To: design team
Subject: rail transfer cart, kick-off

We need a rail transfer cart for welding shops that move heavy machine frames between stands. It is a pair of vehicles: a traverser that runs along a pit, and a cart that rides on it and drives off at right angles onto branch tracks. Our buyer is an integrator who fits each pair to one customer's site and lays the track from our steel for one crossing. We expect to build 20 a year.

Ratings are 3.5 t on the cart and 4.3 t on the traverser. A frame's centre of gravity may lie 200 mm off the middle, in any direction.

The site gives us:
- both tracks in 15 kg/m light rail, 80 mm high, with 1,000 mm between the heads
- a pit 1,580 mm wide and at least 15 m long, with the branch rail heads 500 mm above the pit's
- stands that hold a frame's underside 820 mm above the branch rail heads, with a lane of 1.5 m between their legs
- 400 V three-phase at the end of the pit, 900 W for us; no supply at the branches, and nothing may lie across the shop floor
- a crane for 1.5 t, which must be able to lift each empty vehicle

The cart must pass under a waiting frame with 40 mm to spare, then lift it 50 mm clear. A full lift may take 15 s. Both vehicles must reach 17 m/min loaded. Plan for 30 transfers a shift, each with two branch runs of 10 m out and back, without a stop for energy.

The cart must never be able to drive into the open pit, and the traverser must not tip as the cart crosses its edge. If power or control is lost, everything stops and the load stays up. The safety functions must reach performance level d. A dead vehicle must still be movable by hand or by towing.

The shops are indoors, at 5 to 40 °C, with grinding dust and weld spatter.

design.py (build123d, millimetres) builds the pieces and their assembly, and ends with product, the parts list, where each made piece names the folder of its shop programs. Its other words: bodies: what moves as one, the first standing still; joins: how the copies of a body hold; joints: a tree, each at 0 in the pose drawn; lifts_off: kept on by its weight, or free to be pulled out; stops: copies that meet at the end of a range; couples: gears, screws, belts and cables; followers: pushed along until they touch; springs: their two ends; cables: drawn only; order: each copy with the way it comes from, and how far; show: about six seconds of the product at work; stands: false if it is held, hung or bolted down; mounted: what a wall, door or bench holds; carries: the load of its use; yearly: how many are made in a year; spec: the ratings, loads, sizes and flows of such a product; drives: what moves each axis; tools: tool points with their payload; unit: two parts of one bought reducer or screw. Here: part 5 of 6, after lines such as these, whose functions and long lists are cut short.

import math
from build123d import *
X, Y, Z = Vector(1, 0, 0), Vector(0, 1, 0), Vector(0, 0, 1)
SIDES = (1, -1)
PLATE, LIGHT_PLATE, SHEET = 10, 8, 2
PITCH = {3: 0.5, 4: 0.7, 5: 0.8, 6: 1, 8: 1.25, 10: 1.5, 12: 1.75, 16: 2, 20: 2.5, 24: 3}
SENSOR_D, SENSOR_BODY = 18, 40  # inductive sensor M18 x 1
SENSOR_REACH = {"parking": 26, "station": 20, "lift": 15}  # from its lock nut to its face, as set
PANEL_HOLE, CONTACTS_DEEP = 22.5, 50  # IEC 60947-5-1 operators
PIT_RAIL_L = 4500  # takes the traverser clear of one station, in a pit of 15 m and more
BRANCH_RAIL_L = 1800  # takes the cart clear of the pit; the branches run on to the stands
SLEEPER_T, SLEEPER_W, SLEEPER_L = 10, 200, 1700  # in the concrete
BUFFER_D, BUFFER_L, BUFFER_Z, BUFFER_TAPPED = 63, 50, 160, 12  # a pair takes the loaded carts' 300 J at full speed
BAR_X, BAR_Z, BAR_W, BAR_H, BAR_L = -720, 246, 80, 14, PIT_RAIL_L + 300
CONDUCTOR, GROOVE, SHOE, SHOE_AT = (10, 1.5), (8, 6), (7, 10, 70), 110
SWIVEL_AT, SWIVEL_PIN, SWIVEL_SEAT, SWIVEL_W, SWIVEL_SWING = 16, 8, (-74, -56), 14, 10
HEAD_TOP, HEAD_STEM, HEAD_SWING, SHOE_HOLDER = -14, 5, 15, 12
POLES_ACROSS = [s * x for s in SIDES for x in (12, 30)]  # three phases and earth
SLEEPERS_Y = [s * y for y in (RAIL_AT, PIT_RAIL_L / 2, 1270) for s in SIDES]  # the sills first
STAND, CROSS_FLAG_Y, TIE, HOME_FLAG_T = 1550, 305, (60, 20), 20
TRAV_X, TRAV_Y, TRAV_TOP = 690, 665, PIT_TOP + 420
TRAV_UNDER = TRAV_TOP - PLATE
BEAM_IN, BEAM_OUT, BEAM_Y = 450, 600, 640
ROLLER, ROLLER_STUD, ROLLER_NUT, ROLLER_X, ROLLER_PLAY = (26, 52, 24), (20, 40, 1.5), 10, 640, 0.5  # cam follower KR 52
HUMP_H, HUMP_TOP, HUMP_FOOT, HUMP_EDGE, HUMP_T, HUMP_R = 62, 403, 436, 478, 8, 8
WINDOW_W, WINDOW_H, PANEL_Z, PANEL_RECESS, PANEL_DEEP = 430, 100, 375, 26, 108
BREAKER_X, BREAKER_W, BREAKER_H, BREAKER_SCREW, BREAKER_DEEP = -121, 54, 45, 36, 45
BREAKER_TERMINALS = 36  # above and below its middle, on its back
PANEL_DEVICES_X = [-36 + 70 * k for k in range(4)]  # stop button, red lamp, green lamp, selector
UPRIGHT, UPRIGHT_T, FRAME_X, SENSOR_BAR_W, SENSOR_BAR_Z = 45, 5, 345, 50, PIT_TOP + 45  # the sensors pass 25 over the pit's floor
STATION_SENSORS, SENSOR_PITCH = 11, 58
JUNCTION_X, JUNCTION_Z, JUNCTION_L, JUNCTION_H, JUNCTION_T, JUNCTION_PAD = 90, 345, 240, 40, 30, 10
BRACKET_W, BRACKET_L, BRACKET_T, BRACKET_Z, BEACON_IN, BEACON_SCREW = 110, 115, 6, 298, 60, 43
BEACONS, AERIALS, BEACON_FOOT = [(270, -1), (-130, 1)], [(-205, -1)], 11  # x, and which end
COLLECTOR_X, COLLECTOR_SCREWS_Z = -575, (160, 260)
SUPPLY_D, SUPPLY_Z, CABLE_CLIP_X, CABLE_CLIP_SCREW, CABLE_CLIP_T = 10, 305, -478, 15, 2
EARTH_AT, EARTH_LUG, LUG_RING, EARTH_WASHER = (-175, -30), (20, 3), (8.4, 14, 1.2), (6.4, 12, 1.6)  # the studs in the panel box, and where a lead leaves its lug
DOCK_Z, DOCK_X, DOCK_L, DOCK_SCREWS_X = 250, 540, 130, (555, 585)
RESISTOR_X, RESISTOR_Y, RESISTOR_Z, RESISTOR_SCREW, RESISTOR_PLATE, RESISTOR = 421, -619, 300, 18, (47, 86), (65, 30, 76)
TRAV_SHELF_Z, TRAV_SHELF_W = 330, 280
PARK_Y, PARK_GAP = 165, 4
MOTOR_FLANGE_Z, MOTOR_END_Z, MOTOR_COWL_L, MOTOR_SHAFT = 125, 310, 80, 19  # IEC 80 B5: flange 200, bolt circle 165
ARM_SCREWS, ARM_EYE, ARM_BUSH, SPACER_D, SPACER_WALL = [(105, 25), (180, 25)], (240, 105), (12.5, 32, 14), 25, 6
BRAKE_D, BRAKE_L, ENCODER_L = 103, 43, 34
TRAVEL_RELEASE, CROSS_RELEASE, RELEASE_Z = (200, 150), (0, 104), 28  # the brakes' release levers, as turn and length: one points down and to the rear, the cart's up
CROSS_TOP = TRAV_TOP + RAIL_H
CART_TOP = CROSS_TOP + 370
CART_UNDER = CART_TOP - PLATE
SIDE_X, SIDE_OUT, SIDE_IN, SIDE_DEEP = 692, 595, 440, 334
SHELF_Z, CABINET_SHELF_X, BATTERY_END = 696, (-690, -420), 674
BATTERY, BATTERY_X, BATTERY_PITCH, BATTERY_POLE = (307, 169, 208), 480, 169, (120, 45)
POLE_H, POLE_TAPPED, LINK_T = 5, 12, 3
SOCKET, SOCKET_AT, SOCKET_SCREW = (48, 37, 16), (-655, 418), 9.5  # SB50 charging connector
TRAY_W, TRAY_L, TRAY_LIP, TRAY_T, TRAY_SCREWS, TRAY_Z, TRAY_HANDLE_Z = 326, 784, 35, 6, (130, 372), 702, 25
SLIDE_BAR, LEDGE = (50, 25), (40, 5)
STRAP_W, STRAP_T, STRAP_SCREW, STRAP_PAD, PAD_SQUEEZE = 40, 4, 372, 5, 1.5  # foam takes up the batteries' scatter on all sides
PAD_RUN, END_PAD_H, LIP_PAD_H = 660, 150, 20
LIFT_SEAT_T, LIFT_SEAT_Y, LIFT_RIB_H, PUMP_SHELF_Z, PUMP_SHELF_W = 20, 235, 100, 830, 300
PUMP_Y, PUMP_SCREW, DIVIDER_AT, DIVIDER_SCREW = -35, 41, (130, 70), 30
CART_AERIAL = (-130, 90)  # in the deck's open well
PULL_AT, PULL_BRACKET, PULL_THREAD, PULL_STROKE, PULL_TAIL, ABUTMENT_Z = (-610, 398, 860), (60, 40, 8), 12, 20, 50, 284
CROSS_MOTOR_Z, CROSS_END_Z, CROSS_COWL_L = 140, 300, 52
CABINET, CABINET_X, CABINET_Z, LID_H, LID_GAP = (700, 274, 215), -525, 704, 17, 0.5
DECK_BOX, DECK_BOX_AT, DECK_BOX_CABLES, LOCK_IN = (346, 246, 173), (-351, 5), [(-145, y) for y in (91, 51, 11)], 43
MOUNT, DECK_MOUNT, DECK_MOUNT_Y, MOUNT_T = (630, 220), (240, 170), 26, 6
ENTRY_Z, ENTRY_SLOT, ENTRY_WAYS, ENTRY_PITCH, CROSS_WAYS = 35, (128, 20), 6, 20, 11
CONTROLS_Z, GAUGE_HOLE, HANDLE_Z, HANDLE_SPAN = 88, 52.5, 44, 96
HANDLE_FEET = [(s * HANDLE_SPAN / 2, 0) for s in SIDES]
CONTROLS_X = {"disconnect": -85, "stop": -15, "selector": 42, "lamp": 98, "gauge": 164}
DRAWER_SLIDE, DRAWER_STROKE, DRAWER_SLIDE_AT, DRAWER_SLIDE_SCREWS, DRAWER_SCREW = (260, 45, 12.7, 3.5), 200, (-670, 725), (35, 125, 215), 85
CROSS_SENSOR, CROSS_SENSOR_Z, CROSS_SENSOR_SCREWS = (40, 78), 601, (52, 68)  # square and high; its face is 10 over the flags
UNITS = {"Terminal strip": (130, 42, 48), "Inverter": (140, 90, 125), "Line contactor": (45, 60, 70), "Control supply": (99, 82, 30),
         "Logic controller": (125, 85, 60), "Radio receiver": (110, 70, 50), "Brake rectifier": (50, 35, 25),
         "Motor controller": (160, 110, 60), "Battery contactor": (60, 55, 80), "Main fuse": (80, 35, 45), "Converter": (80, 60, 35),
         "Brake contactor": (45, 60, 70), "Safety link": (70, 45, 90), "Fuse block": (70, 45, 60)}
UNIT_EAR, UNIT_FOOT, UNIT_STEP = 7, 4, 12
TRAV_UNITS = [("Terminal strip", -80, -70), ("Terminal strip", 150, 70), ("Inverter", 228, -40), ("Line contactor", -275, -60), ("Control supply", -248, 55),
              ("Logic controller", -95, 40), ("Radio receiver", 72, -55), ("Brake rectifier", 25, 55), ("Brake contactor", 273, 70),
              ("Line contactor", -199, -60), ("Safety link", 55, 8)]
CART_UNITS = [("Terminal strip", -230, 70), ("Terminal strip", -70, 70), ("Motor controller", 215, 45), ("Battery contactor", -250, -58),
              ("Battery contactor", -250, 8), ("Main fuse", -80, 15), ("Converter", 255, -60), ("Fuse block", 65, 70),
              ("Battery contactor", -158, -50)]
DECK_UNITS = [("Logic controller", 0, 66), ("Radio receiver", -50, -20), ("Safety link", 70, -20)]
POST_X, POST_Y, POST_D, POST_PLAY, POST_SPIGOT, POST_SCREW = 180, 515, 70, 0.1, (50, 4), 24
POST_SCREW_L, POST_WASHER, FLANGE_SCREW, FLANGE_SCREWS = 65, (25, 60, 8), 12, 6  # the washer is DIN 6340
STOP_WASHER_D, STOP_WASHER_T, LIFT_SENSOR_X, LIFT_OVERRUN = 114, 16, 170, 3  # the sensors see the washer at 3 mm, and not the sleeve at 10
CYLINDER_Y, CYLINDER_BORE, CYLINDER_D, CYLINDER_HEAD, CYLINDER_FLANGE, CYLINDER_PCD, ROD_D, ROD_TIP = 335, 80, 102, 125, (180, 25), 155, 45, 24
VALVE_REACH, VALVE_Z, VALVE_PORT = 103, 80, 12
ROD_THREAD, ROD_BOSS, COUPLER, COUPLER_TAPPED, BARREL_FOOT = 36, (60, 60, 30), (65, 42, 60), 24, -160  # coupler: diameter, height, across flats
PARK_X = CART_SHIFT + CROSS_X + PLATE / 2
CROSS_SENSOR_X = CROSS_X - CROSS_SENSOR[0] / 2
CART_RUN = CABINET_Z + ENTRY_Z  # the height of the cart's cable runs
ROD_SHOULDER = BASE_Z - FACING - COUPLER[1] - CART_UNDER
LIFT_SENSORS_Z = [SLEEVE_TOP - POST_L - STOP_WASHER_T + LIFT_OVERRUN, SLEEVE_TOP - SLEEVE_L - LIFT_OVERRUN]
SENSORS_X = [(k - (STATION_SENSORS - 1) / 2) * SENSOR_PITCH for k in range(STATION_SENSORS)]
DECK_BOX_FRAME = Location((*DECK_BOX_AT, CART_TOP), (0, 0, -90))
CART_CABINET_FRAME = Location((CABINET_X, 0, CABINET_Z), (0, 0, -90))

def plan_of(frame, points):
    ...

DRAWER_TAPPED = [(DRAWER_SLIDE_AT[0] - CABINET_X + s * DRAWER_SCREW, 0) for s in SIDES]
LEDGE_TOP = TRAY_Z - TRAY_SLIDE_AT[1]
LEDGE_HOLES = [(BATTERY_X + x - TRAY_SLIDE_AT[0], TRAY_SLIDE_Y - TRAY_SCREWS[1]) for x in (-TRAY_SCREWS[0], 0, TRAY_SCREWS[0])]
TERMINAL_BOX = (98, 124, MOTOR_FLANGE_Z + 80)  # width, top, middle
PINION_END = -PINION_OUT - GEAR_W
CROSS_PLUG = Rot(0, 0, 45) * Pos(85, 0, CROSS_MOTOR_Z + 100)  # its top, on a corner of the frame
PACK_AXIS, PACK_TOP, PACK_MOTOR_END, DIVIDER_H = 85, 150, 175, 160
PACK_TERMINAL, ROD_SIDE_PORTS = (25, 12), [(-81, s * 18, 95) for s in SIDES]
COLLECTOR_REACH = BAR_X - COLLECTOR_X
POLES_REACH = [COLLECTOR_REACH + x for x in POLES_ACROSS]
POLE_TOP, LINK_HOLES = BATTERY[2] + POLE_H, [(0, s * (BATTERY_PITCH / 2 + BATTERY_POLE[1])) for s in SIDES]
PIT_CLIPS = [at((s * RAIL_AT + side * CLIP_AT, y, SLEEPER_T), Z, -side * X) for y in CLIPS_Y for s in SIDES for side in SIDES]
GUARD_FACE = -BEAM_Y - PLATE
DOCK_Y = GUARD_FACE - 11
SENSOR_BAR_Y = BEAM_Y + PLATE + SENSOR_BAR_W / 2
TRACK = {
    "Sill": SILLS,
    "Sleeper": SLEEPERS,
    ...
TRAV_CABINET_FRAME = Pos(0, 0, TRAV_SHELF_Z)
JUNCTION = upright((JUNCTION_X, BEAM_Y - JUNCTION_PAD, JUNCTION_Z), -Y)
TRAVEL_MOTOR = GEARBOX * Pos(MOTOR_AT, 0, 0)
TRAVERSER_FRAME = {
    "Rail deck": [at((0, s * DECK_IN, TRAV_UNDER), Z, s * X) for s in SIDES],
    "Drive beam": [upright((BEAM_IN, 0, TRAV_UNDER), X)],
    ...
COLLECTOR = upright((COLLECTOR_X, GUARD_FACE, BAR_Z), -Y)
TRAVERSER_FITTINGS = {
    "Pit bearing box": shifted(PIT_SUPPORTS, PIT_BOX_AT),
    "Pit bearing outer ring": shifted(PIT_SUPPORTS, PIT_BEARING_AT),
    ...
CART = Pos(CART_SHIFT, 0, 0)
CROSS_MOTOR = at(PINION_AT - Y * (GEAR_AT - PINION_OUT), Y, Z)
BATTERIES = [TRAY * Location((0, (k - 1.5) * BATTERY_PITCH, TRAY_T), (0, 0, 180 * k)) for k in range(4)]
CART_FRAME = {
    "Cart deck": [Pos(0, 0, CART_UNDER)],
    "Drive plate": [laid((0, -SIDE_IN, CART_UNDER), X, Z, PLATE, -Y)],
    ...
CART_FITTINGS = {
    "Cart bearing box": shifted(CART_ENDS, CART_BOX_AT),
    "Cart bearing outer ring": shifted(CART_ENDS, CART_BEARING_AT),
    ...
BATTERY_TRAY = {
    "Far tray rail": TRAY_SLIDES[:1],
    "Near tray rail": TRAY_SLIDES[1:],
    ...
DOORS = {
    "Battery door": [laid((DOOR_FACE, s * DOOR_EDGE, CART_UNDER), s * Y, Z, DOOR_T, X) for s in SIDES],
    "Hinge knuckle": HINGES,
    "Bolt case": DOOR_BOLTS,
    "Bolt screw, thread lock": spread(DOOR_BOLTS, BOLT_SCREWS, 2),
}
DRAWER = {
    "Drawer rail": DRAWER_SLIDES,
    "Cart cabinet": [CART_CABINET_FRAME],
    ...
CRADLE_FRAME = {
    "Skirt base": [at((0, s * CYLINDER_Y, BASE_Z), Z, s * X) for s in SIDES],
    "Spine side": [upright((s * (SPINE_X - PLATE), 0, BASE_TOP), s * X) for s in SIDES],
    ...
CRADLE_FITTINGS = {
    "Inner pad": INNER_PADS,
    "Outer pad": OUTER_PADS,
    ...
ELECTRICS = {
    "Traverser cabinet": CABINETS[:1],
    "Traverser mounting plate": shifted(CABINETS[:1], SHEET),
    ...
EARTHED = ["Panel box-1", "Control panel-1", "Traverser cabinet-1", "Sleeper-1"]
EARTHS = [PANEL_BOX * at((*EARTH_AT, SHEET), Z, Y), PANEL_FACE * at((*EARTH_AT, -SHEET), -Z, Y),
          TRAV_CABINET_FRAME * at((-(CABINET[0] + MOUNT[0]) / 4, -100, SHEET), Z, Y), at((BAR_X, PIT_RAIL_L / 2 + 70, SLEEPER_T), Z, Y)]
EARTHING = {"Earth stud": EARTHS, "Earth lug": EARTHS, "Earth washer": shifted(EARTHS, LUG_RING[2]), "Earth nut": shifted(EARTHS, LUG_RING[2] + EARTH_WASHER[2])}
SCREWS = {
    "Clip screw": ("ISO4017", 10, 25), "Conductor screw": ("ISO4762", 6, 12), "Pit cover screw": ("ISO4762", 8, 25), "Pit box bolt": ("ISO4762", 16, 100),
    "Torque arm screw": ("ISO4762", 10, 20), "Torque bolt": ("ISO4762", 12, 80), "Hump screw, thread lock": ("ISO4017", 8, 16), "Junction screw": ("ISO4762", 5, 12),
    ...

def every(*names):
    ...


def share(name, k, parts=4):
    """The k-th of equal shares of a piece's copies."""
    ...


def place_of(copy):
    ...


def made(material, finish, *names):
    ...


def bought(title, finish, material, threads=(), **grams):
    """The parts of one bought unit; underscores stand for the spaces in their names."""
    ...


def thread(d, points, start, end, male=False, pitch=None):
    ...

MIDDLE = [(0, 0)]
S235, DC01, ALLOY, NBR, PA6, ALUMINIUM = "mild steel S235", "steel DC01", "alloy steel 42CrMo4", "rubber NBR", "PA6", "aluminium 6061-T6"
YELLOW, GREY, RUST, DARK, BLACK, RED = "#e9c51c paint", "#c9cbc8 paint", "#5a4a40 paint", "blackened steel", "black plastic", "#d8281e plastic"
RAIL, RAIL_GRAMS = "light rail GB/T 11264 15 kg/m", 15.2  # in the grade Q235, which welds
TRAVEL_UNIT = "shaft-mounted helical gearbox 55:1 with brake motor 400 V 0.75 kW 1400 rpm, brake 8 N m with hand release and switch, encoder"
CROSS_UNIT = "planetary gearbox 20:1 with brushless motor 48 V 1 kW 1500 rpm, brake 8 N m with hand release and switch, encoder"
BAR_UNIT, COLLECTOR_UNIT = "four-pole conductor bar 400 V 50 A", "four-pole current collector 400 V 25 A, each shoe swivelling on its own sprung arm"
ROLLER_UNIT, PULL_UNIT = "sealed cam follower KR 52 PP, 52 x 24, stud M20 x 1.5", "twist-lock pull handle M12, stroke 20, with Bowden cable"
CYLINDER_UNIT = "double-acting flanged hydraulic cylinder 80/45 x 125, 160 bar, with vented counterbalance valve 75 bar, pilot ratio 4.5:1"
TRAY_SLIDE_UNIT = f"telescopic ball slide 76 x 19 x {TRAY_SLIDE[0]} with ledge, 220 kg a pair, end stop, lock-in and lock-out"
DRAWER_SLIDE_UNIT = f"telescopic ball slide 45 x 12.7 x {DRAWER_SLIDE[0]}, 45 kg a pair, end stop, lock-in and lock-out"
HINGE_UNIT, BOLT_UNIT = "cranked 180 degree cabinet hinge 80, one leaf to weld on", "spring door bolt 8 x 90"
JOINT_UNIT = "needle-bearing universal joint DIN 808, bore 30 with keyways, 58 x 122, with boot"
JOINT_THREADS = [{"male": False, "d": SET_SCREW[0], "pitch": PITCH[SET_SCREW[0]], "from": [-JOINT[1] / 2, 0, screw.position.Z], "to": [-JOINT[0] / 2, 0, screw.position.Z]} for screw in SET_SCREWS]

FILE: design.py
LEDGE_THREADS = {up: [{"male": False, "d": 6, "pitch": PITCH[6], "from": [x, up * LEDGE_TOP, z], "to": [x, up * (LEDGE_TOP - LEDGE[1]), z]} for x, z in LEDGE_HOLES[::2]] for up in SIDES}
SENSOR_THREADS = {use: thread(SENSOR_D, MIDDLE, 0, -reach, True, 1) for use, reach in SENSOR_REACH.items()}
OPERATOR_UNITS = {"Stop button": ("emergency stop button 22 mm, two NC contacts", RED), "Red lamp": ("signal lamp 22 mm 24 V red", RED),
                  "Green lamp": ("signal lamp 22 mm 24 V green", "#1fc86a plastic"), "Selector": ("selector switch 22 mm", BLACK),
                  "Battery disconnect": ("battery disconnect switch 48 V 125 A", RED)}
CABINET_UNITS = {"Terminal strip": ("terminal strip 500 V 76 A, with earth bar", 350), "Inverter": ("inverter 400 V 1.5 kW 4 A", 1400),
                 "Line contactor": ("contactor 400 V 12 A, coil 24 V, with mirror contact", 300), "Control supply": ("power supply 400 V to 24 V 3 A", 330),
                 "Logic controller": ("logic controller 24 V, 24 inputs, 16 outputs", 400), "Radio receiver": ("radio receiver 24 V with safety relay", 450),
                 "Brake rectifier": ("brake rectifier 400 V 1 A", 60), "Motor controller": ("brushless motor controller 48 V 60 A", 1200),
                 "Battery contactor": ("DC contactor 48 V 100 A, with mirror contact", 480), "Main fuse": ("fuse 63 A in its holder", 150), "Converter": ("DC converter 48 V to 24 V 5 A", 300),
                 "Brake contactor": ("brake contactor 400 V 9 A, coil 24 V, with mirror contact", 300),
                 "Safety link": ("two-way safety radio link 2.4 GHz 24 V, PL d, with two-channel inputs and relay outputs", 350),
                 "Fuse block": ("fuse block 58 V with fuses of 50 A, 30 A, 5 A and 2 A", 200)}

PIECES = {
    **made(S235, RUST, "Sill", "Sleeper", "Branch leg", "Leg cap", "Stop post", "Conductor post", "Conductor arm", "Branch tie", "Flag foot", "Station flag", "Docking target"),
    **made("structural steel S355", RUST, "Keeper"),
    **made(S235, YELLOW, *(name for name in TRAVERSER_FRAME if name not in ("Deck rail", "Panel box")), *CART_FRAME, *CRADLE_FRAME),
    **made(S235, YELLOW, "Deck hump", "Home flag", "Torque arm", "Pit bearing box", "Pit bearing cover", "Cart bearing box", "Cart inner box", "Hub cover"),
    **made(S235, YELLOW, "Cabinet guide", "Battery tray", "Battery strap", "Battery door"),
    **made(DC01, YELLOW, "Panel box", "Control panel"),
    **made(DC01, GREY, "Traverser cabinet", "Cart cabinet", "Cabinet lid", "Deck box", "Deck box lid"),
    **made(S235, GREY, "Lid lug", "Lock lug"),
    **made(S235, "zinc steel", "Traverser mounting plate", "Cart mounting plate", "Deck mounting plate", "Torque spacer", "Stop washer"),
    **made(DC01, "steel", "Pit shim", "Cart shim"),
    **made(S235, DARK, "Guide sleeve", "Sleeve collar", "Post flange", "Inner pad", "Outer pad"),
    **made(ALLOY, DARK, "Pit wheel", "Cart wheel"),
    **made(ALLOY, "steel", "Pit drive axle", "Pit idle axle", "Cart drive axle", "Cart idle axle"),
    **made("steel C45", "steel", "Pit cross shaft", "Cart cross shaft", "Spacer sleeve"),
    **made("case-hardening steel 16MnCr5", "steel", "Axle gear", "Pinion"),
    **made("steel C45", "chrome", "Post"),
    **made("phosphor bronze", "bronze", "Guide bush"),
    **{name: {"bought": f"{standard} M{d}x{length}"} for name, (standard, d, length) in SCREWS.items()},
    **bought(f"socket cap screw ISO 4762 M{POST_SCREW} x {POST_SCREW_L}, grade 12.9", DARK, ALLOY, thread(POST_SCREW, MIDDLE, 0, -POST_SCREW_L, True), **{"Post screw, thread lock": 370}),
    "Roller nut, thread lock": {"bought": "ISO4035 M20x1.5"},
    "Earth nut": {"bought": "ISO4032 M6"},
    "Earth washer": {"bought": "ISO7089 M6"},
    "Pit dowel": {"bought": "ISO2338 10x24"},
    "Cart dowel": {"bought": "ISO2338 10x24"},
    **bought(f"{RAIL}, {PIT_RAIL_L} long", RUST, S235, Pit_rail=round(RAIL_GRAMS * PIT_RAIL_L)),
    **bought(f"{RAIL}, {BRANCH_RAIL_L} long", RUST, S235, Branch_rail=round(RAIL_GRAMS * BRANCH_RAIL_L)),
    **bought(f"{RAIL}, {2 * TRAV_X} long", "#b8951f paint", S235, Deck_rail=round(RAIL_GRAMS * 2 * TRAV_X)),
    **bought("slotted rail clip for 15 kg/m", RUST, S235, Rail_clip=180),
    **bought("rubber crane buffer 63 x 50, 160 J, tapped M10", "black rubber", "rubber NR", thread(10, MIDDLE, 0, BUFFER_TAPPED), Buffer=260),
    **bought("self-adhesive reflector 20 x 36", RED, "acrylic", Reflector=2),
    **bought(BAR_UNIT, "#d9483a plastic", "PVC", thread(6, [(0, y) for y in SLEEPERS_Y], BAR_H, BAR_H - 9), Conductor_bar=5700),
    **bought(BAR_UNIT, "copper", "copper", Conductor=640),
    **bought("mains inlet 400 V 50 A: end feed clamp for the conductor bar", "#3a3d40 plastic", PA6, Mains_inlet=200),
    **bought(COLLECTOR_UNIT, "#3a3d40 plastic", "PA6-GF30", Collector=340, Collector_swivel=14, Collector_arm=10, Collector_head=3),
    **bought(COLLECTOR_UNIT, "steel", "spring steel", Collector_spring=2),
    **bought(COLLECTOR_UNIT, "copper", "copper graphite", Collector_shoe=40),
    **bought(ROLLER_UNIT, "steel", "bearing steel 100Cr6", thread(ROLLER_STUD[0], MIDDLE, -ROLLER_STUD[1] / 2, -ROLLER_STUD[1], True, ROLLER_STUD[2]), Roller_stud=200),
    **bought(ROLLER_UNIT, "steel", "bearing steel 100Cr6", Guide_roller=260),
    **bought(PULL_UNIT, "zinc steel", S235, thread(PULL_THREAD, MIDDLE, 0, -PULL_STROKE, True), Release_bush=35),
    **bought(PULL_UNIT, RED, PA6, Release_handle=25),
    **bought(f"self-adhesive closed-cell foam strip {STRAP_W} x {STRAP_PAD} x {PAD_RUN}", "black rubber", "foam", Strap_pad=20),
    **bought(f"self-adhesive closed-cell foam strip {STRAP_W} x {STRAP_PAD} x {END_PAD_H}", "black rubber", "foam", End_pad=5),
    **bought(f"self-adhesive closed-cell foam strip {LIP_PAD_H} x {STRAP_PAD} x {PAD_RUN}", "black rubber", "foam", Lip_pad=10),
    **bought("parallel key DIN 6885 A 18 x 11 x 63", "steel", "steel C45", Pit_wheel_key=92),
    **bought("parallel key DIN 6885 A 8 x 7 x 36", "steel", "steel C45", Pit_joint_key=15),
    **bought("parallel key DIN 6885 A 14 x 9 x 56", "steel", "steel C45", Pit_drive_key=52),
    **bought("parallel key DIN 6885 A 12 x 8 x 45", "steel", "steel C45", Cart_wheel_key=32),
    **bought("parallel key DIN 6885 A 8 x 7 x 36, for the cart", "steel", "steel C45", Cart_joint_key=15),
    **bought("parallel key DIN 6885 A 10 x 8 x 28", "steel", "steel C45", Gear_key=16),
    **bought(JOINT_UNIT, DARK, "steel C45", JOINT_THREADS, Pit_joint=1900),
    **bought(f"{JOINT_UNIT}, for the cart", DARK, "steel C45", JOINT_THREADS, Cart_joint=1900),
    **bought("spherical roller bearing 22210, 50 x 90 x 23", "steel", "bearing steel 100Cr6", Pit_bearing_inner_ring=390, Pit_bearing_outer_ring=220),
    **bought("spherical roller bearing 22206, 30 x 62 x 20", "steel", "bearing steel 100Cr6", Cart_bearing_inner_ring=180, Cart_bearing_outer_ring=105),
    **bought("sealed spherical roller bearing BS2-2208-2RS, 40 x 80 x 28", "steel", "bearing steel 100Cr6", Inboard_bearing_inner_ring=360, Inboard_bearing_outer_ring=210),
    **bought("shaft seal 60 x 80 x 8, outer", "black rubber", NBR, Pit_box_seal=28),
    **bought("shaft seal 60 x 80 x 8, inner", "black rubber", NBR, Pit_cover_seal=28),
    **bought("shaft seal 35 x 52 x 7", "black rubber", NBR, Cart_box_seal=14),
    **bought("end cap seal VK 62 x 7", "black rubber", NBR, Bearing_cap=30),
    **bought("end cap seal VK 80 x 8", "black rubber", NBR, Pit_cover_cap=50),
    **bought("press-in ball oiler 6 x 6", DARK, S235, Oiler=1),
    **bought("wiper seal 70 x 80 x 7", "black rubber", "TPU", Wiper=12),
    **bought("circlip DIN 471 30 x 1.5", DARK, "spring steel", Circlip=4),
    **bought("circlip DIN 471 40 x 1.75", DARK, "spring steel", Inboard_circlip=6),
    **bought("grease nipple DIN 71412 A M8 x 1", "zinc steel", S235, thread(8, MIDDLE, 0, -5.5, True, 1), Grease_nipple=5),
    **bought("clamp collar 50 x 78 x 18", DARK, "steel C45", Clamp_collar=380),
    **bought("rubber bush 12.5 x 32 x 14 with steel sleeve", "black rubber", "rubber NR", Torque_bush=30),
    **bought("hardened washer DIN 6340 M10", DARK, "steel C45", Pinion_washer=16),
    **bought("hardened washer DIN 6340 M24", DARK, "steel C45", Post_washer=145),
    **bought(TRAVEL_UNIT, "#3d5a78 paint", "cast iron", thread(10, ARM_SCREWS, 0, 12.5), Travel_gearbox=16000),
    **bought(TRAVEL_UNIT, "#3d5a78 paint", ALUMINIUM, Travel_motor_frame=3500, Travel_fan_cowl=400),
    **bought(TRAVEL_UNIT, "steel", "steel C45", Travel_output_wheel=6000, Travel_layshaft=2400, Travel_rotor=3600, Travel_brake_disc=150, Travel_brake_plate=320, Travel_brake_magnet=1200),
    **bought(TRAVEL_UNIT, "copper", "electrical steel M400-50A", Travel_stator=5500),
    **bought(TRAVEL_UNIT, BLACK, ALUMINIUM, Travel_encoder=300),
    **bought(CROSS_UNIT, DARK, "steel C45", Cross_gearbox=4500, Cross_rotor=2700, Cross_brake_disc=150, Cross_brake_plate=320, Cross_brake_magnet=1200),
    **bought(CROSS_UNIT, "steel", "steel C45", thread(10, MIDDLE, PINION_END + 1, PINION_END + 23), Cross_planet_carrier=2700),
    **bought(CROSS_UNIT, "black paint", ALUMINIUM, Cross_motor_frame=1900, Cross_brake_cover=150, Cross_encoder=300),
    **bought(CROSS_UNIT, "copper", "electrical steel M400-50A", Cross_stator=3600),
    **bought(CYLINDER_UNIT, "#2c2c2a paint", "steel C45", Cylinder_barrel=14500),
    **bought(CYLINDER_UNIT, "chrome", "steel C45", thread(ROD_TIP, MIDDLE, ROD_SHOULDER, ROD_SHOULDER + COUPLER_TAPPED - 2, True, 2), Cylinder_rod=4300),
    **bought("self-aligning rod coupler M24 x 2, 60 kN", DARK, "steel C45",
             thread(ROD_TIP, MIDDLE, 0, COUPLER_TAPPED, False, 2) + thread(ROD_TIP, MIDDLE, COUPLER[1], COUPLER[1] + ROD_THREAD, True, 2), Rod_coupler=1100),
    **bought("hydraulic power pack 48 V 0.8 kW, 6 l/min, relief 55 bar, with 4/3 valve 24 V, open to the tank at its centre", "#2c2c2a paint", ALUMINIUM,
             thread(8, [(s * PUMP_SCREW, 0) for s in SIDES], 0, 16), Power_pack=12500),
    **bought("hydraulic gear flow divider 50:50, within 1 percent, with phasing reliefs, G3/8", DARK, "cast iron", thread(8, [(0, s * DIVIDER_SCREW) for s in SIDES], 0, 16), Flow_divider=3500),
    **bought("two-channel safety inductive sensor M18 x 1, 24 V, range 8 mm, parking", "nickel", "brass C360", SENSOR_THREADS["parking"], Parking_sensor=70),
    **bought("inductive sensor M18 x 1, 24 V, range 8 mm, station", "nickel", "brass C360", SENSOR_THREADS["station"], Station_sensor=70),
    **bought("inductive sensor M18 x 1, 24 V, flush, range 5 mm, lift", "nickel", "brass C360", SENSOR_THREADS["lift"], Lift_sensor=70),
    **bought("two-channel safety inductive sensor 40 x 40, 24 V, range 15 mm", "#e9b21c plastic", "PBT-GF30", Cross_sensor=200),
    **bought("sensor junction box 24 V, 11 x M12", BLACK, PA6, Junction_box=350),
    **bought("two-beam laser docking sensor 24 V, one output a beam", "#2b3330 plastic", PA6, Docking_sensor=120),
    **bought("warning beacon with sounder 24 V 3 W", RED, "PC", Beacon=300),
    **bought("dual-band radio aerial 433 MHz and 2.4 GHz", "#9a9a96 plastic", "ABS", Aerial=110),
    **bought("dual-band radio aerial 433 MHz and 2.4 GHz, for the cart", BLACK, "ABS", Cart_aerial=110),
    **bought("braking resistor 400 ohm 150 W", "aluminium", ALUMINIUM, thread(6, [(0, s * RESISTOR_SCREW) for s in SIDES], 0, -12), Braking_resistor=330),
    **bought("three-pole circuit breaker 400 V 10 A, with rear terminals", "#d8d8d4 plastic", PA6, thread(4, [(s * BREAKER_SCREW, 0) for s in SIDES], 0, -10), Breaker=330),
    **bought("rubber cable entry grommet, 6 ways", "black rubber", "rubber EPDM", Cable_entry=20),
    **bought("rubber cable entry grommet, 6 ways, for the panel", "black rubber", "rubber EPDM", Panel_entry=20),
    **bought("rubber grommet 10 x 20", "black rubber", "rubber EPDM", Grommet=3),
    **bought("rubber cable entry grommet, 11 ways, for 10 mm plate", "black rubber", "rubber EPDM", Cable_grip=180),
    **bought("cushioned P-clip DIN 3016, 10 x 15", "zinc steel", DC01, Cable_clip=10),
    **bought("weld stud M6 x 12, ISO 13918 PT", "copper", S235, thread(6, MIDDLE, 2, 12, True), Earth_stud=2.3),
    **bought("ring terminal 8.4, 2.5 mm2, toothed", "tin", "copper", Earth_lug=2),
    **bought("sealed lead-acid battery 12 V 100 Ah", "#303234 plastic", "ABS", thread(8, [(s * BATTERY_POLE[0], BATTERY_POLE[1]) for s in SIDES], POLE_TOP, POLE_TOP - POLE_TAPPED), Battery=29500),
    **bought("insulated battery link with fuse 58 V 80 A", RED, "copper", Fused_link=150),
    **bought("charging connector SB50, 48 V 50 A", "#8e9194 plastic", "PC", Charging_socket=45),
    **bought("battery gauge 48 V, 52 mm", BLACK, "ABS", thread(52, MIDDLE, 0, -30, True, 1.5), Battery_gauge=80),
    **bought("ring nut M52 x 1.5 of the gauge", BLACK, "ABS", thread(52, MIDDLE, 0, 8, False, 1.5), Gauge_ring=10),
    **bought("bow handle 96 mm", "chrome", S235, thread(4, HANDLE_FEET, 0, 10), Drawer_handle=55),
    **bought("bow handle 96 mm, for the tray", "chrome", S235, thread(4, HANDLE_FEET, 0, 10), Tray_handle=55),
    **bought(TRAY_SLIDE_UNIT, "zinc steel", DC01, Tray_slide=1700),
    **bought(TRAY_SLIDE_UNIT, "zinc steel", DC01, LEDGE_THREADS[1], Far_tray_rail=1900),
    **bought(TRAY_SLIDE_UNIT, "zinc steel", DC01, LEDGE_THREADS[-1], Near_tray_rail=1900),
    **bought(DRAWER_SLIDE_UNIT, "zinc steel", DC01, Drawer_slide=190),
    **bought(DRAWER_SLIDE_UNIT, "zinc steel", DC01, thread(5, DRAWER_TAPPED, DRAWER_SLIDE[2], DRAWER_SLIDE[3] + 4), Drawer_rail=170),
    **bought(HINGE_UNIT, YELLOW, S235, Hinge_leaf=100, Hinge_knuckle=60),
    **bought(BOLT_UNIT, YELLOW, S235, Bolt_case=75, Door_bolt=35),
    **bought("lid lock with M5 spindle", "chrome", "zinc", thread(5, MIDDLE, 0, -8, True), Lid_lock=8),
    **bought("radio handset, 8 buttons and stop", "#e8501e plastic", "PA6-GF30", Handset=280),
}
for name in ("Hub screw", "Upright screw", "Guard screw"):
    PIECES[name]["finish"] = YELLOW
for name, (title, grams) in CABINET_UNITS.items():
    PIECES |= bought(title, "#8e9194 plastic", "PC-ABS V0", **{name: grams})
for name, (title, finish) in OPERATOR_UNITS.items():
    PIECES |= bought(title, finish, PA6, thread(22, MIDDLE, 0, -14, True, 1), **{name: 25})
    PIECES |= bought(f"contact block and fixing ring of the {title}", BLACK, PA6, thread(22, MIDDLE, -SHEET, -15, False, 1), **{f"{name} block": 50})

# ================================================================ bodies and joins


def turning(*wheels, axles, parts):
    """What turns with these of a cart's four wheels."""
    return [copy for k in wheels for copy in [axles[k], *(copy for name in parts for copy in share(name, k))]]


def earthing(*points):
    return [f"{name}-{k + 1}" for k in points for name in EARTHING]


def housed(level):
    """The electrics of the traverser (0), the cart's drawer (1) or its deck (2)."""
    return [copy for copy in every(*ELECTRICS) if sum(place_of(copy).position.Z > z for z in (CROSS_TOP, CART_TOP)) == level]


PIT_AXLES, CART_AXLES = every("Pit drive axle", "Pit idle axle"), every("Cart drive axle", "Cart idle axle")
PIT_WHEEL = {"axles": PIT_AXLES, "parts": ["Pit wheel", "Pit wheel key", "Pit bearing inner ring"]}
CART_WHEEL = {"axles": CART_AXLES, "parts": ["Cart wheel", "Cart wheel key", "Cart bearing inner ring", "Circlip", "Inboard bearing inner ring", "Inboard circlip"]}
PIT_LINE, CART_LINE = ([f"{kind} {name}" for name in ("cross shaft", "joint", "joint key", "joint screw, thread lock")] for kind in ("Pit", "Cart"))
LEAVES, POLES = ["far", "near"], range(1, len(POLES_ACROSS) + 1)
BODIES = {
    "track": every(*TRACK) + earthing(3),
    "traverser": every(*TRAVERSER_FRAME, *TRAVERSER_FITTINGS) + housed(0) + earthing(0, 1, 2),
    "rear axle": turning(0, 1, **PIT_WHEEL) + every(*PIT_LINE, "Pit drive key", "Spacer sleeve", "Clamp collar", "Travel output wheel"),
    "right front wheel": turning(2, **PIT_WHEEL),
    "left front wheel": turning(3, **PIT_WHEEL),
    "layshaft": every("Travel layshaft"),
    "travel rotor": every("Travel rotor", "Travel brake disc"),
    **{f"guide roller {k + 1}": [roller] for k, roller in enumerate(every("Guide roller"))},
    **{f"collector swivel {n}": [f"Collector swivel-{n}", f"Collector spring-{n}"] for n in POLES},
    **{f"collector {part} {n}": [f"Collector {part}-{n}"] for n in POLES for part in ("arm", "head", "shoe")},
    "cart": every(*CART_FRAME, *CART_FITTINGS) + housed(2),
    "driven axle": turning(0, 1, **CART_WHEEL) + every(*CART_LINE, "Gear key", "Axle gear"),
    "near idle wheel": turning(2, **CART_WHEEL),
    "far idle wheel": turning(3, **CART_WHEEL),
    "pinion": every("Pinion", "Pinion washer", "Pinion screw, thread lock", "Cross planet carrier"),
    "cross rotor": every("Cross rotor", "Cross brake disc"),
    "brake release": every("Release handle"),
    "drawer": every(*DRAWER) + housed(1),
    "battery tray": every(*BATTERY_TRAY),
    **{f"{leaf} door": [copy for name in DOORS for copy in share(name, k, 2)] for k, leaf in enumerate(LEAVES)},
    **{f"{leaf} bolt": share("Door bolt", k, 2) for k, leaf in enumerate(LEAVES)},
    "cradle": every(*CRADLE_FRAME, *CRADLE_FITTINGS),
}


def joined(how, name, *others):
    """Each copy of a piece with the nearest copy of each other piece, or with all that are equally near."""
    joins = []
    for copy in every(name):
        for other in others:
            far = {mate: round((place_of(mate).position - place_of(copy).position).length) for mate in every(*other.split(" or "))}
            joins += [[copy, mate, how] for mate in far if far[mate] == min(far.values())]
    return joins


INNER_BEAMS, INNER_PLATES = "Drive beam or Inner beam", "Drive plate or Inner plate"
BOTH_PLATES = INNER_PLATES.split(" or ")  # for what spans the cart's frame
WELDS = [  # gas-shielded fillet welds, and groove welds in the bearing seats' bevels: each piece, and what it is welded to
    ("Branch leg", "Sill"), ("Flag foot", "Sill"), ("Leg cap", "Branch leg"), ("Conductor post", "Sleeper"), ("Keeper", "Branch leg"), ("Branch tie", "Branch rail"), ("Docking target", "Branch leg"),
    ("Drive beam", "Rail deck"), ("Inner beam", "Rail deck"), ("Outer beam", "Rail deck"), ("Cross channel", INNER_BEAMS), ("Side skirt", "Rail deck"),
    ("Beam flange", INNER_BEAMS, "Outer beam"), ("Keeper lip", "Outer beam"), ("Home flag", "Deck hump"),
    ("Front plate", "Rail deck", INNER_BEAMS, "Side skirt"), ("Rear plate", "Rail deck", INNER_BEAMS, "Side skirt"),
    *[(guard, INNER_BEAMS, "Outer beam") for guard in ("Wheel guard", "Tapped guard", "Sensor guard", "Collector guard")],
    ("Traverser shelf", INNER_BEAMS), ("Deck rail", "Rail deck"), ("Brace pad", "Rail deck"), ("Rail brace", "Brace pad", "Deck rail"), ("Traverser eye", "Rail deck"),
    ("Panel box", "Front plate"), ("Panel post", "Panel box"), ("Sensor upright", "Sensor bar"), ("Left upright", "Sensor bar"),
    ("Beacon bracket", "Front plate or Rear plate"), ("Resistor bracket", "Drive beam"), ("Junction pad", "Rear plate"),
    ("Drive plate", "Cart deck"), ("Inner plate", "Cart deck"), ("Side plate", "Cart deck"), *[(cap, "Cart deck", "Side plate", INNER_PLATES) for cap in ("End cap", "Hinge cap")],
    ("Cross plate", "Cart deck", *BOTH_PLATES), ("Lift seat", "Cross plate", INNER_PLATES), ("Lift rib", "Lift seat", "Cross plate"), ("Pump shelf", "Cross plate"),
    ("Sleeve seat", "Side plate", INNER_PLATES), ("Cart bearing seat", "Side plate", INNER_PLATES), ("Cabinet shelf", *BOTH_PLATES), ("Cable floor", "Cross plate"),
    ("Motor plate", "Cart deck", "Cross plate"), ("Slide bar", INNER_PLATES), ("Bolt catch", "Cart deck"), ("Collar pad", "Cart deck"), ("Hinge knuckle", "Battery door"),
    ("Battery shelf", *BOTH_PLATES, "Cross plate", "Door frame"), ("Door frame", "Cart deck", *BOTH_PLATES), ("Lifting eye", "Side plate"), ("Sleeve collar", "Guide sleeve"),
    ("Spine side", "Skirt base"), ("Rod boss", "Skirt base"), ("Head rib", "Skirt base", "Spine side", "Rod boss"), ("Skirt back", "Skirt base", "Spine side"), ("Spine bottom", "Spine side"),
    ("Head plate", "Skirt base", "Spine side"), ("Spine top", "Spine side", "Head plate"), ("Skirt front", "Skirt base", "Head plate"),
    ("Skirt side", "Skirt base", "Spine side", "Skirt back", "Skirt front"), ("Pad seat", "Spine top", "Head plate"), ("Wing bar", "Pad seat"), ("Wing gusset", "Wing bar"),
    ("Lock lug", "Deck box"), ("Release bracket", "Inner plate"),
]
JOINS = [join for weld in WELDS for join in joined("weld", *weld)]
JOINS += [[a, b, "weld"] for a, b in [
    *zip(every("Stop post"), ["Sleeper-1", "Sleeper-1", "Sleeper-2", "Sleeper-2", *every("Leg cap")[4:]]),
    *zip(every("Station flag"), every("Flag foot", "Branch tie")),
    *zip(every("Cross channel"), every("Rail deck")),
    *zip(every("Pit bearing seat"), 2 * ["Drive beam-1", "Outer beam-1", "Inner beam-1", "Outer beam-2"]),
    *zip(every("Earth stud"), EARTHED),
    *zip(every("Lid lug"), ["Traverser cabinet-1"] * 2 + ["Cart cabinet-1"] * 2),
    *zip(every("Conductor arm"), ["Branch leg-2", "Branch leg-4", *every("Conductor post")]),
    *[(gusset, f"Wing web-{k + 1}") for k in range(4) for gusset in share("Wing gusset", k)],
    *[(gusset, f"Spine side-{k % 2 + 1}") for k in range(4) for gusset in share("Wing gusset", k)],
]]
for k in range(4):
    JOINS += [[copy, PIT_AXLES[k], "press"] for name in ("Pit wheel", "Pit bearing inner ring") for copy in share(name, k)]
    JOINS += [[f"{name}-{k + 1}", CART_AXLES[k], "press"] for name in ("Cart wheel", "Cart bearing inner ring", "Inboard bearing inner ring")]
    JOINS += [[f"{name}-{k + 1}", CART_AXLES[k], "snap"] for name in ("Circlip", "Inboard circlip")]
    JOINS += [[dowel, f"{box}-{k + 1}", "press"] for dowel, box in zip(share("Cart dowel", k), ("Cart inner box", "Cart bearing box"))]
JOINS += [[a, b, "press"] for a, b in [*zip(every("Spacer sleeve"), PIT_AXLES), *zip(every("Pit dowel"), every("Pit bearing box"))]]
JOINS += [["Axle gear-1", CART_AXLES[0], "press"], ["Clamp collar-1", PIT_AXLES[0], "clamp"], ["Torque bush-1", "Torque arm-1", "press"],
          ["Mains inlet-1", "Conductor bar-1", "clamp"], ["Reflector-1", "Docking target-1", "glue"]]
JOINS += joined("glue", "Strap pad", "Battery strap") + joined("glue", "End pad", "Battery strap") + joined("glue", "Lip pad", "Battery tray")
# Seals, caps, wipers, oilers and the torque bush are sold oversize for their bores, and drawn as they sit
for name, seat in [("Bearing cap", "Cart bearing box"), ("Oiler", "Guide sleeve"), ("Pit box seal", "Pit bearing box"), ("Pit cover seal", "Pit bearing cover"),
                   ("Pit cover cap", "Pit bearing cover"), ("Cart box seal", "Cart bearing box"), ("Guide bush", "Guide sleeve"), ("Wiper", "Guide sleeve")]:
    JOINS += joined("press", name, seat)
JOINS += [[clip, f"Pit rail-{k // 2 % 2 + 1}" if k < len(PIT_CLIPS) else f"Branch rail-{k // 2 % 4 + 1}", "clamp"] for k, clip in enumerate(every("Rail clip"))]
JOINS += joined("rests", "Handset", "Cart deck")

# ================================================================ cables and hoses
# Traverser: 400 V, three phases and earth, 10 A: conductor bar, collector, breaker, two line contactors in series, inverter (4 A), travel motor (2 A, 3 A at peak) and
#   braking resistor. From the line contactors also: brake contactor, brake rectifier, and the brake (25 W) through the motor's terminal box.
#   24 V, 3 A, from the control supply: logic controller, radio receiver and safety link with their aerial. Outputs: brake contactor, which is on only
#   while the inverter reports torque, two beacons and two lamps. Inputs: travel encoder, eleven station sensors through the junction box,
#   parking sensor, both beams of the docking sensor, the brake's switch, the brake contactor's mirror contact, those of both line contactors in series, and the selector.
#   Each station's flag lies under another of the eleven sensors, which so give the station's number.
#   The earth core lands on a stud in the panel box, which is part of the frame; the panel, the cabinet and the track have a stud each.
# Cart: 48 V, 63 A, from four batteries in series with an 80 A fuse in their middle link: main fuse, disconnect, two main contactors in series, motor controller (60 A),
#   cross motor (25 A, 50 A at peak) with its brake and encoder. The fuse block guards each branch: charging socket 50 A, pump contactor and power pack (22 A) 30 A,
#   converter 5 A, battery gauge 2 A.
#   24 V, 5 A, from the converter: logic controller, receiver and safety link in the deck box. Outputs: pump contactor, directional valve and lamp.
#   Inputs: two lift sensors, cross sensor, the brake's switch, the mirror contacts of both main contactors in series, and selector. A flag's edge slows the cart and sets its count; the cart stops in the flag's middle.
# Interlock: the two safety links exchange two-channel signals, and each one's relays lie in its own cart's circuits.
#   Stop: each stop button and each receiver's safety relay opens both line contactors and both main contactors; so does the loss of the link.
#   The switched 24 V that holds the main contactors also feeds the controller's outputs to the pump contactor and the directional valve, so the lift stops with them.
#   A pair closes again only if its mirror contacts show that both had opened.
#   Both brakes then close, and the counterbalance valves hold the load.
#   Travel: the inverter is enabled only while the cart is aboard and its brake is closed. Aboard means that the parking sensor sees the cart's tab
#   and the cross sensor sees the home flag. Under its own drive the traverser so never leaves a cart on a branch; if it is towed away, it can,
#   and nothing mechanical then keeps a cart that is pushed by hand out of the open pit.
#   Cross: the motor controller is enabled only while both docking beams are on, the travel brake is closed, and the cart is either aboard or has its
#   own station at the pit's edge: the link stores the station's number as the cart drives off the parking sensor, keeps it without power, and compares it
#   with the station sensor that is on. A traverser that was towed away fails this; a cart that was craned or pushed off has no number, and is pushed back.
#   Docking again: if one beam drops while the cart is out, the cart stops. With its brake closed and its own station's sensor on, the inverter may then
#   creep at 10 mm/s, only the way that brings the dark beam back, and only until it is back. Rollers and keepers keep yaw from dropping a beam.
#   No selector bypasses this; they choose between automatic and inching.
#   Without power: each brake has a hand release, whose switch disables both drives. The traverser is towed to a station and the cart pushed onto the branch,
#   with 0.2 kN empty and 0.9 kN loaded; the hump and the cabinet under it then lie open.
# Oil: 6 l/min, 37 bar under the rated load. Up: through the divider and the counterbalance valves' checks to the pistons. Down: to the rods' sides,
#   where 7 to 14 bar opens the counterbalance valves, whose springs are vented; they meter the pistons' oil, which returns through the divider.

ON_THE_CART = ("cart", "drawer", "battery tray")


def cable(body, d, corners, finish="black rubber", bend=3.3, first=None, last=None):
    """Runs straight from corner to corner, and round each at a radius of so many diameters.
    First and last are (body, number of corners), where an end moves with another body."""
    points = [(CART * Pos(p)).position if body in ON_THE_CART else Vector(p) for p in corners]
    (head, leading), (tail, trailing) = first or (body, 0), last or (body, 0)
    bodies = [head] * leading + [body] * (len(points) - leading - trailing) + [tail] * trailing
    ways = [(b - a).normalized() for a, b in zip(points, points[1:])]
    through = [(bodies[0], points[0], ways[0])]
    for on, corner, before, after in zip(bodies[1:], points[1:], ways, ways[1:]):
        back = bend * d * math.tan(math.radians(before.get_angle(after)) / 2)
        through += [(on, corner - before * back, before), (on, corner + after * back, after)]
    through.append((bodies[-1], points[-1], ways[-1]))
    return {"d": d, "finish": finish, "through": [[on, [round(v, 1) for v in point], [round(v, 3) for v in way]] for on, point, way in through]}


def in_frame(body, frame, d, *corners, **words):
    return cable(body, d, [(frame * Pos(p)).position for p in corners], **words)


def entry_ways(unit):
    return [unit[1] + (k - (ENTRY_WAYS - 1) / 2) * ENTRY_PITCH for k in range(ENTRY_WAYS)]


STRIP_STEP = SHEET + MOUNT_T + UNITS["Terminal strip"][2] - UNIT_STEP
HEAVY = ("Motor controller", "Battery contactor", "Main fuse", "Fuse block", "Inverter", "Line contactor")


def terminal(units, name, along=0):
    _, x, y = next(unit for unit in units if unit[0] == name)
    return x + along, y - UNITS[name][1] / 2 + 7, SHEET + MOUNT_T + UNITS[name][2] - UNIT_STEP


def bridge(body, frame, d, start, end, over):
    return in_frame(body, frame, d, start, (*start[:2], over), (*end[:2], over), end)


def jumpers(body, frame, units):
    """From one terminal strip to the other, and from a strip over the top to each unit's terminals."""
    strips = [unit for unit in units if unit[0] == "Terminal strip"]
    free = {strip: entry_ways(strip) for strip in strips}
    wires = [bridge(body, frame, 10, *((free[strip][0], strip[2] - 14, STRIP_STEP) for strip in strips), 110)]
    for k, unit in enumerate(unit for unit in units if unit not in strips):
        strip = min(strips, key=lambda s: abs(s[1] - unit[1]))
        start = (free[strip].pop(0), strip[2] + 14, STRIP_STEP + UNIT_STEP)
        wires.append(bridge(body, frame, 10 if unit[0] in HEAVY else 5, start, terminal([unit], unit[0]), 160 + 6 * k))
    return wires


STRIP_FACE = TRAV_UNITS[1][2] + UNITS["Terminal strip"][1] / 2
RUN = TRAV_SHELF_Z + ENTRY_Z  # the height of the traverser's cable runs
FRONT_WAYS, REAR_WAYS = (entry_ways(unit) for unit in TRAV_UNITS[:2])
FOOT_Y, FOOT_Z = BEAM_Y - BEACON_IN - BEACON_SCREW - 7, BRACKET_Z - BEACON_FOOT / 2
BREAKER_BACK = PANEL_RECESS + SHEET + BREAKER_DEEP - BEAM_Y
CORE_D, SHEATH_END = 3.6, PANEL_DEEP - BEAM_Y - 2 * SHEET  # 2.5 mm2
SLACK_Y = SHEATH_END - 17  # behind the panel, where the loops lie that let it be drawn out and wired
CONTACTS_Y = PANEL_RECESS + CONTACTS_DEEP - BEAM_Y - 18
UNDER_BLOCKS = PANEL_Z - WINDOW_H / 2 + 7
TERMINALS_Y = (TRAVEL_MOTOR * Pos(TERMINAL_BOX[0] / 2, TERMINAL_BOX[1] - 8, 0)).position.Y
ENCODER_TOP = (TRAVEL_MOTOR * Pos(0, 0, MOTOR_END_Z + MOTOR_COWL_L + ENCODER_L / 2)).position + Z * 29


def from_front(way, turn, d, *rest):
    return cable("traverser", d, [(FRONT_WAYS[way], -STRIP_FACE, RUN), (FRONT_WAYS[way], turn, RUN), *rest])


def from_rear(way, turn, d, *rest):
    return cable("traverser", d, [(REAR_WAYS[way], STRIP_FACE, RUN), (REAR_WAYS[way], turn, RUN), *rest])


def sensor_lead(k, x):
    """The leads rise in two bunches to their sockets."""
    socket = (JUNCTION * Pos(x * 20 / SENSOR_PITCH, -JUNCTION_H / 2 - 10, 18)).position
    bunch = (math.copysign(160, x) + x / 12, SENSOR_BAR_Y - 18, 250)
    return cable("traverser", 3, [(x, SENSOR_BAR_Y, SENSOR_BAR_Z + SENSOR_BODY), (x, SENSOR_BAR_Y, SENSOR_BAR_Z + SENSOR_BODY + 25), bunch, (socket.X, BEAM_Y - 2 * k, 280), socket - Z * 20, socket], "grey plastic")


def shoe_lead(k, x):
    """From under a shoe, in a bow that lets its arm move, to the terminals in the collector's foot."""
    out, level, end = SHOE_AT + 17 + 5 * k, sum(SWIVEL_SEAT) / 2, COLLECTOR_REACH + 55 + 8 * k
    shoe = f"collector shoe {POLES_REACH.index(x) + 1}"
    return in_frame("traverser", COLLECTOR, 3, (x, HEAD_TOP, out), (x, level, out), (end, level, out), (end, level, 2 * SWIVEL_AT), first=(shoe, 1))

def breaker_core(way, side, *bow):
    """From the end of a sheath round a loop to the breaker's upper or lower terminals; the bow is given by x and z."""
    x, z = FRONT_WAYS[way], PANEL_Z + side * BREAKER_TERMINALS
    loop = [(x, RUN), *bow, (bow[-1][0], z), (BREAKER_X, z)]
    return cable("traverser", CORE_D, [(x, SHEATH_END, RUN), *[(u, SLACK_Y, v) for u, v in loop], (BREAKER_X, BREAKER_BACK, z)])


def lug_end(k, run=0, lift=0):
    return (EARTHS[k] * Pos(EARTH_LUG[0] + run, 0, EARTH_LUG[1] + lift)).position


def earth_lead(k, run, *rest):
    """Leaves the k-th stud's lug straight."""
    return cable("track" if EARTHED[k] in BODIES["track"] else "traverser", CORE_D, [lug_end(k), lug_end(k, run), *rest], "#9dbb2a plastic")


SUPPLY_Y, CLIPPED_Y = GUARD_FACE - 24, GUARD_FACE - CABLE_CLIP_T - SUPPLY_D / 2
BEHIND_BREAKER, EARTH_BAR = PANEL_DEEP - BEAM_Y - SHEET - EARTH_LUG[1], (FRONT_WAYS[1], TRAV_UNITS[0][2] - 14)
CABINET_EARTH = (EARTHS[2] * Pos(EARTH_LUG[0] + 25, 0, 140)).position

CABLES = [
    cable("track", 12, [(BAR_X, BAR_L / 2 + 25, BAR_Z - 40), (BAR_X, BAR_L / 2 + 25, SLEEPER_T + 6), (-SLEEPER_L / 2, BAR_L / 2 + 25, SLEEPER_T + 6)]),  # to the site's supply
    cable("traverser", SUPPLY_D, [(COLLECTOR_X, SUPPLY_Y, BAR_Z + SWIVEL_SEAT[1]), (COLLECTOR_X, SUPPLY_Y, SUPPLY_Z), (CABLE_CLIP_X - 25, CLIPPED_Y, SUPPLY_Z), (-385, CLIPPED_Y, SUPPLY_Z),
                                  (-385, -480, SUPPLY_Z), (FRONT_WAYS[0], -480, RUN), (FRONT_WAYS[0], SHEATH_END, RUN)]),
    breaker_core(0, 1, (-100, RUN + 20), (-30, RUN + 20)),
    breaker_core(1, -1, (-48, RUN)),
    earth_lead(0, 25, (-148, BEHIND_BREAKER, PANEL_Z + 15), (FRONT_WAYS[0], BEHIND_BREAKER, RUN)),
    earth_lead(1, 50, lug_end(1, 50, 24), lug_end(1, -30, 24), lug_end(0, -30, 24), lug_end(0, 50, 24), lug_end(0, 50), lug_end(0)),
    earth_lead(2, 25, CABINET_EARTH, (*EARTH_BAR, CABINET_EARTH.Z), (*EARTH_BAR, TRAV_SHELF_Z + STRIP_STEP)),
    earth_lead(3, 25, (BAR_X, BAR_L / 2, 100), (BAR_X, BAR_L / 2, BAR_Z - 20)),
    *[shoe_lead(k, x) for k, x in enumerate(sorted(POLES_REACH, reverse=True))],
    from_front(0, -300, 5, (AERIALS[0][0], -400, FOOT_Z), (AERIALS[0][0], -FOOT_Y, FOOT_Z)),
    from_front(1, SHEATH_END, 10),
    from_front(2, -400, 5, (FRONT_WAYS[5], -470, RUN), (FRONT_WAYS[5], SLACK_Y, RUN), (10, SLACK_Y, UNDER_BLOCKS), (150, SLACK_Y, UNDER_BLOCKS), (150, SLACK_Y - 35, UNDER_BLOCKS),
               (PANEL_DEVICES_X[0], SLACK_Y - 35, UNDER_BLOCKS), (PANEL_DEVICES_X[0], SLACK_Y - 35, PANEL_Z - 20)),
    *[cable("traverser", 4, [(a + 15, CONTACTS_Y, RUN), (b - 15, CONTACTS_Y, RUN)]) for a, b in zip(PANEL_DEVICES_X, PANEL_DEVICES_X[1:])],
    from_front(3, -330, 5, (BEACONS[0][0], -330, FOOT_Z), (BEACONS[0][0], -FOOT_Y, FOOT_Z)),
    from_front(4, -280, 6, (386, -280, 320), (386, RESISTOR_Y + RESISTOR[1], 320)),
    from_front(5, -230, 5, (395, -230, 348), (395, DOCK_Y, 348), (440, DOCK_Y, 340), (510, DOCK_Y, DOCK_Z), (DOCK_X, DOCK_Y, DOCK_Z)),
    from_rear(0, 230, 6, (ENCODER_TOP.X, ENCODER_TOP.Y, RUN), ENCODER_TOP),
    from_rear(1, 430, 5, (BEACONS[1][0], 430, FOOT_Z), (BEACONS[1][0], FOOT_Y, FOOT_Z)),
    from_rear(2, 225, 8, (REAR_WAYS[2], 260, 390), (REAR_WAYS[2], 400, 390), (REAR_WAYS[2], 450, JUNCTION_Z), (REAR_WAYS[2], BEAM_Y - JUNCTION_PAD - JUNCTION_T, JUNCTION_Z)),
    from_rear(3, TERMINALS_Y, 6),  # brake
    from_rear(4, TERMINALS_Y, 10),  # motor
    # the parking sensor's lead lies in a loop on a channel, so that the hump can be lifted
    from_rear(5, 235, 4, *[(x, y, TRAV_UNDER + 8) for x, y in ((REAR_WAYS[5], 235), (-150, PARK_Y + 35), (-150, PARK_Y), (PARK_X, PARK_Y))], (PARK_X, PARK_Y, TRAV_TOP + HUMP_H - HUMP_T - SENSOR_BODY)),
    *[sensor_lead(k, x) for k, x in enumerate(SENSORS_X)],
    *jumpers("traverser", TRAV_CABINET_FRAME, TRAV_UNITS),
    bridge("traverser", TRAV_CABINET_FRAME, 5, terminal(TRAV_UNITS, "Brake contactor", -12), terminal(TRAV_UNITS, "Brake rectifier", 12), 125),
]

POWER_WAYS, DRIVE_WAYS = ([-x for x in entry_ways(unit)] for unit in CART_UNITS[:2])
POLES_X, POLE_Z = [BATTERY_X + s * BATTERY_POLE[0] for s in (-1, 1)], TRAY_Z + TRAY_T + POLE_TOP
POLES_Y = [(battery * Pos(0, BATTERY_POLE[1], 0)).position.Y for battery in BATTERIES]
PLUG_LEADS = [[(CROSS_MOTOR * CROSS_PLUG * Pos(out, 0, along)).position for out in (reach, 0)] for reach, along in ((40, 16), (65, -16))]  # motor, brake
CROSS_ENCODER = CROSS_MOTOR.position + Vector(29, CROSS_END_Z + CROSS_COWL_L + ENCODER_L / 2, 0)
PACK_Z, PORT_Z, VALVE_FACE = PUMP_SHELF_Z + PACK_AXIS, PUMP_SHELF_Z + DIVIDER_H, CYLINDER_Y - VALVE_REACH
DECK_HOLE, SENSOR_HOLE, AERIAL_HOLE = plan_of(DECK_BOX_FRAME, DECK_BOX_CABLES)
SENSOR_WAY, AERIAL_WAY = 140, 160  # in the cable grip, between the two bunches
LOOP_X, LOOP_Z, OVER_STRAP, SOCKET_Z = (-345, -270), 905, POLE_Z + 10, SHELF_Z + SOCKET[2] / 2
HOSE_Z = CART_UNDER + VALVE_Z
LEVER_END, ABUTMENT, PULL_TURN = ((CROSS_MOTOR * Pos(CROSS_RELEASE[1], 0, z)).position for z in (CROSS_END_Z + RELEASE_Z, ABUTMENT_Z, ABUTMENT_Z - 120))
PULL_RUN_X, PULL_RUN_Z = LOOP_X[0] - 23, CART_UNDER - 20  # under the deck, behind the drawer and over the loops


def from_drawer(y, d, *rest, **words):
    """Rises behind the drawer in a loop, which lets it be drawn out; the cable floor carries the loop when it falls."""
    return cable("cart", d, [(CABINET_X + STRIP_FACE, y, CART_RUN), (LOOP_X[0], y, CART_RUN), (LOOP_X[0], y, LOOP_Z), *rest], first=("drawer", 3), **words)


def looped(y, turn, d, *rest, **words):
    """On from its loop through the cable grip."""
    return from_drawer(y, d, (LOOP_X[1], y, LOOP_Z), (LOOP_X[1], y, CART_RUN), (turn, y, CART_RUN), *rest, **words)


def battery_lead(way, x, bight, y, finish):
    """Lies in a bight behind the tray, which lets it be drawn out, and ends on a pole by the doors."""
    rise = [(x, bight, CART_RUN), (x, bight, OVER_STRAP), *[(x, y, OVER_STRAP)] * (bight != y)]
    return looped(way, x, 10, *rise, (POLES_X[1] - 60, y, OVER_STRAP), (POLES_X[1] - 5, y, POLE_Z + 2), finish=finish, last=("battery tray", 2))


def into_deck_box(hole, name):
    """Up through a grommet to the end of a unit."""
    x = next(x for unit, x, _ in DECK_UNITS if unit == name) - UNITS[name][0] / 2
    return (*hole, LOOP_Z), (*hole, CART_TOP + 40), (hole[0], DECK_BOX_AT[1] - x, CART_TOP + 40)


def hose(*corners):
    """Compact hose EN 857 1SC, DN6, which bends at 50 mm."""
    return cable("cart", 12, corners, bend=4.2)


CABLES += [
    from_drawer(POWER_WAYS[0], 8, (LOOP_X[1], POWER_WAYS[0], LOOP_Z), (LOOP_X[1], POWER_WAYS[0], 790), (LOOP_X[1], SOCKET_AT[1], 790), (-420, SOCKET_AT[1], 790),
                (-500, SOCKET_AT[1], SOCKET_Z), (SOCKET_AT[0] + SOCKET[0] / 2, SOCKET_AT[1], SOCKET_Z)),
    battery_lead(POWER_WAYS[1], 280, 0, POLES_Y[3], "black rubber"),
    battery_lead(POWER_WAYS[2], 245, POLES_Y[0], POLES_Y[0], "red rubber"),
    *[cable("battery tray", 10, [(POLES_X[0], POLES_Y[k] + 9, POLE_Z), (POLES_X[0], POLES_Y[k + 1] - 9, POLE_Z)]) for k in (0, 2)],
    *[looped(y, s * PACK_TERMINAL[0], 8, *[(s * PACK_TERMINAL[0], along, PACK_Z) for along in (195, PUMP_Y + PACK_MOTOR_END + PACK_TERMINAL[1])], finish=finish)
      for y, s, finish in zip(POWER_WAYS[3:5], SIDES, ("red rubber", "black rubber"))],
    looped(POWER_WAYS[5], -100, 5, (-100, POWER_WAYS[5], 1010), (-100, PUMP_Y, 1010), (-50, PUMP_Y, 1010)),  # directional valve
    from_drawer(DRIVE_WAYS[0], 9, *[(x, DRIVE_WAYS[0], z) for x, z in ((-283, LOOP_Z), (-283, 760), (-220, 760), (-220, 840))], *into_deck_box(DECK_HOLE, "Logic controller")),
    cable("cart", 5, [(CROSS_SENSOR_X, CROSS_FLAG_Y, CROSS_SENSOR_Z + CROSS_SENSOR[1]), (CROSS_SENSOR_X, CROSS_FLAG_Y, CART_RUN - 30), (CROSS_SENSOR_X, SENSOR_WAY, CART_RUN - 30),
                      (100, SENSOR_WAY, CART_RUN), (SENSOR_HOLE[0], SENSOR_WAY, CART_RUN), *into_deck_box(SENSOR_HOLE, "Logic controller")]),
    cable("cart", 5, [*[(CART_AERIAL[0], y, PUMP_SHELF_Z + BEACON_FOOT / 2) for y in (CART_AERIAL[1] + BEACON_SCREW + 7, AERIAL_WAY)], (CART_AERIAL[0], AERIAL_WAY, CART_RUN),
                      (AERIAL_HOLE[0], AERIAL_WAY, CART_RUN), *into_deck_box(AERIAL_HOLE, "Radio receiver")]),
    *[looped(y, x, 4, (x, -330, CART_RUN), (LIFT_SENSOR_X, -375, z), (LIFT_SENSOR_X, SENSOR_BODY - SIDE_IN, z)) for y, x, z in zip(DRIVE_WAYS[1:3], (160, 120), LIFT_SENSORS_Z)],
    from_drawer(DRIVE_WAYS[5], 6, (-265, CROSS_ENCODER.Y, LOOP_Z), (-265, CROSS_ENCODER.Y, CROSS_ENCODER.Z), CROSS_ENCODER),
    *[from_drawer(y, d, (bend.X, y, LOOP_Z), (bend.X, y, bend.Z), bend, plug) for y, d, (bend, plug) in zip(DRIVE_WAYS[4:2:-1], (10, 6), PLUG_LEADS)],
    *jumpers("drawer", CART_CABINET_FRAME, CART_UNITS),
    *[in_frame("drawer", CART_CABINET_FRAME, d, start, (*start[:2], 125), (x, -20, CONTROLS_Z), (x, depth - CABINET[1] / 2, CONTROLS_Z))
      for start, x, d, depth in zip([*((way, 56, STRIP_STEP) for way in entry_ways(CART_UNITS[1])[1:5]), terminal(CART_UNITS, "Fuse block", 12)],
                                    CONTROLS_X.values(), (12, 4, 4, 4, 4), (75, CONTACTS_DEEP, CONTACTS_DEEP, CONTACTS_DEEP, 45))],
    bridge("drawer", CART_CABINET_FRAME, 5, terminal(CART_UNITS, "Fuse block", 24), terminal(CART_UNITS, "Converter", -12), 140),
    *[bridge("cart", DECK_BOX_FRAME, 5, terminal(DECK_UNITS, a, s * 12), terminal(DECK_UNITS, b, s * 12), 125)
      for a, b, s in (("Logic controller", "Radio receiver", -1), ("Logic controller", "Safety link", 1))],
    bridge("cart", DECK_BOX_FRAME, 5, terminal(DECK_UNITS, "Radio receiver", 24), terminal(DECK_UNITS, "Safety link", -12), 115),  # the aerial's second band
    # hoses: power pack to divider, divider to each piston, and power pack to each rod's side
    hose((30, PUMP_Y, PUMP_SHELF_Z + PACK_TOP + 16), (30, PUMP_Y, 1085), (*DIVIDER_AT, 1085), (*DIVIDER_AT, PORT_Z)),
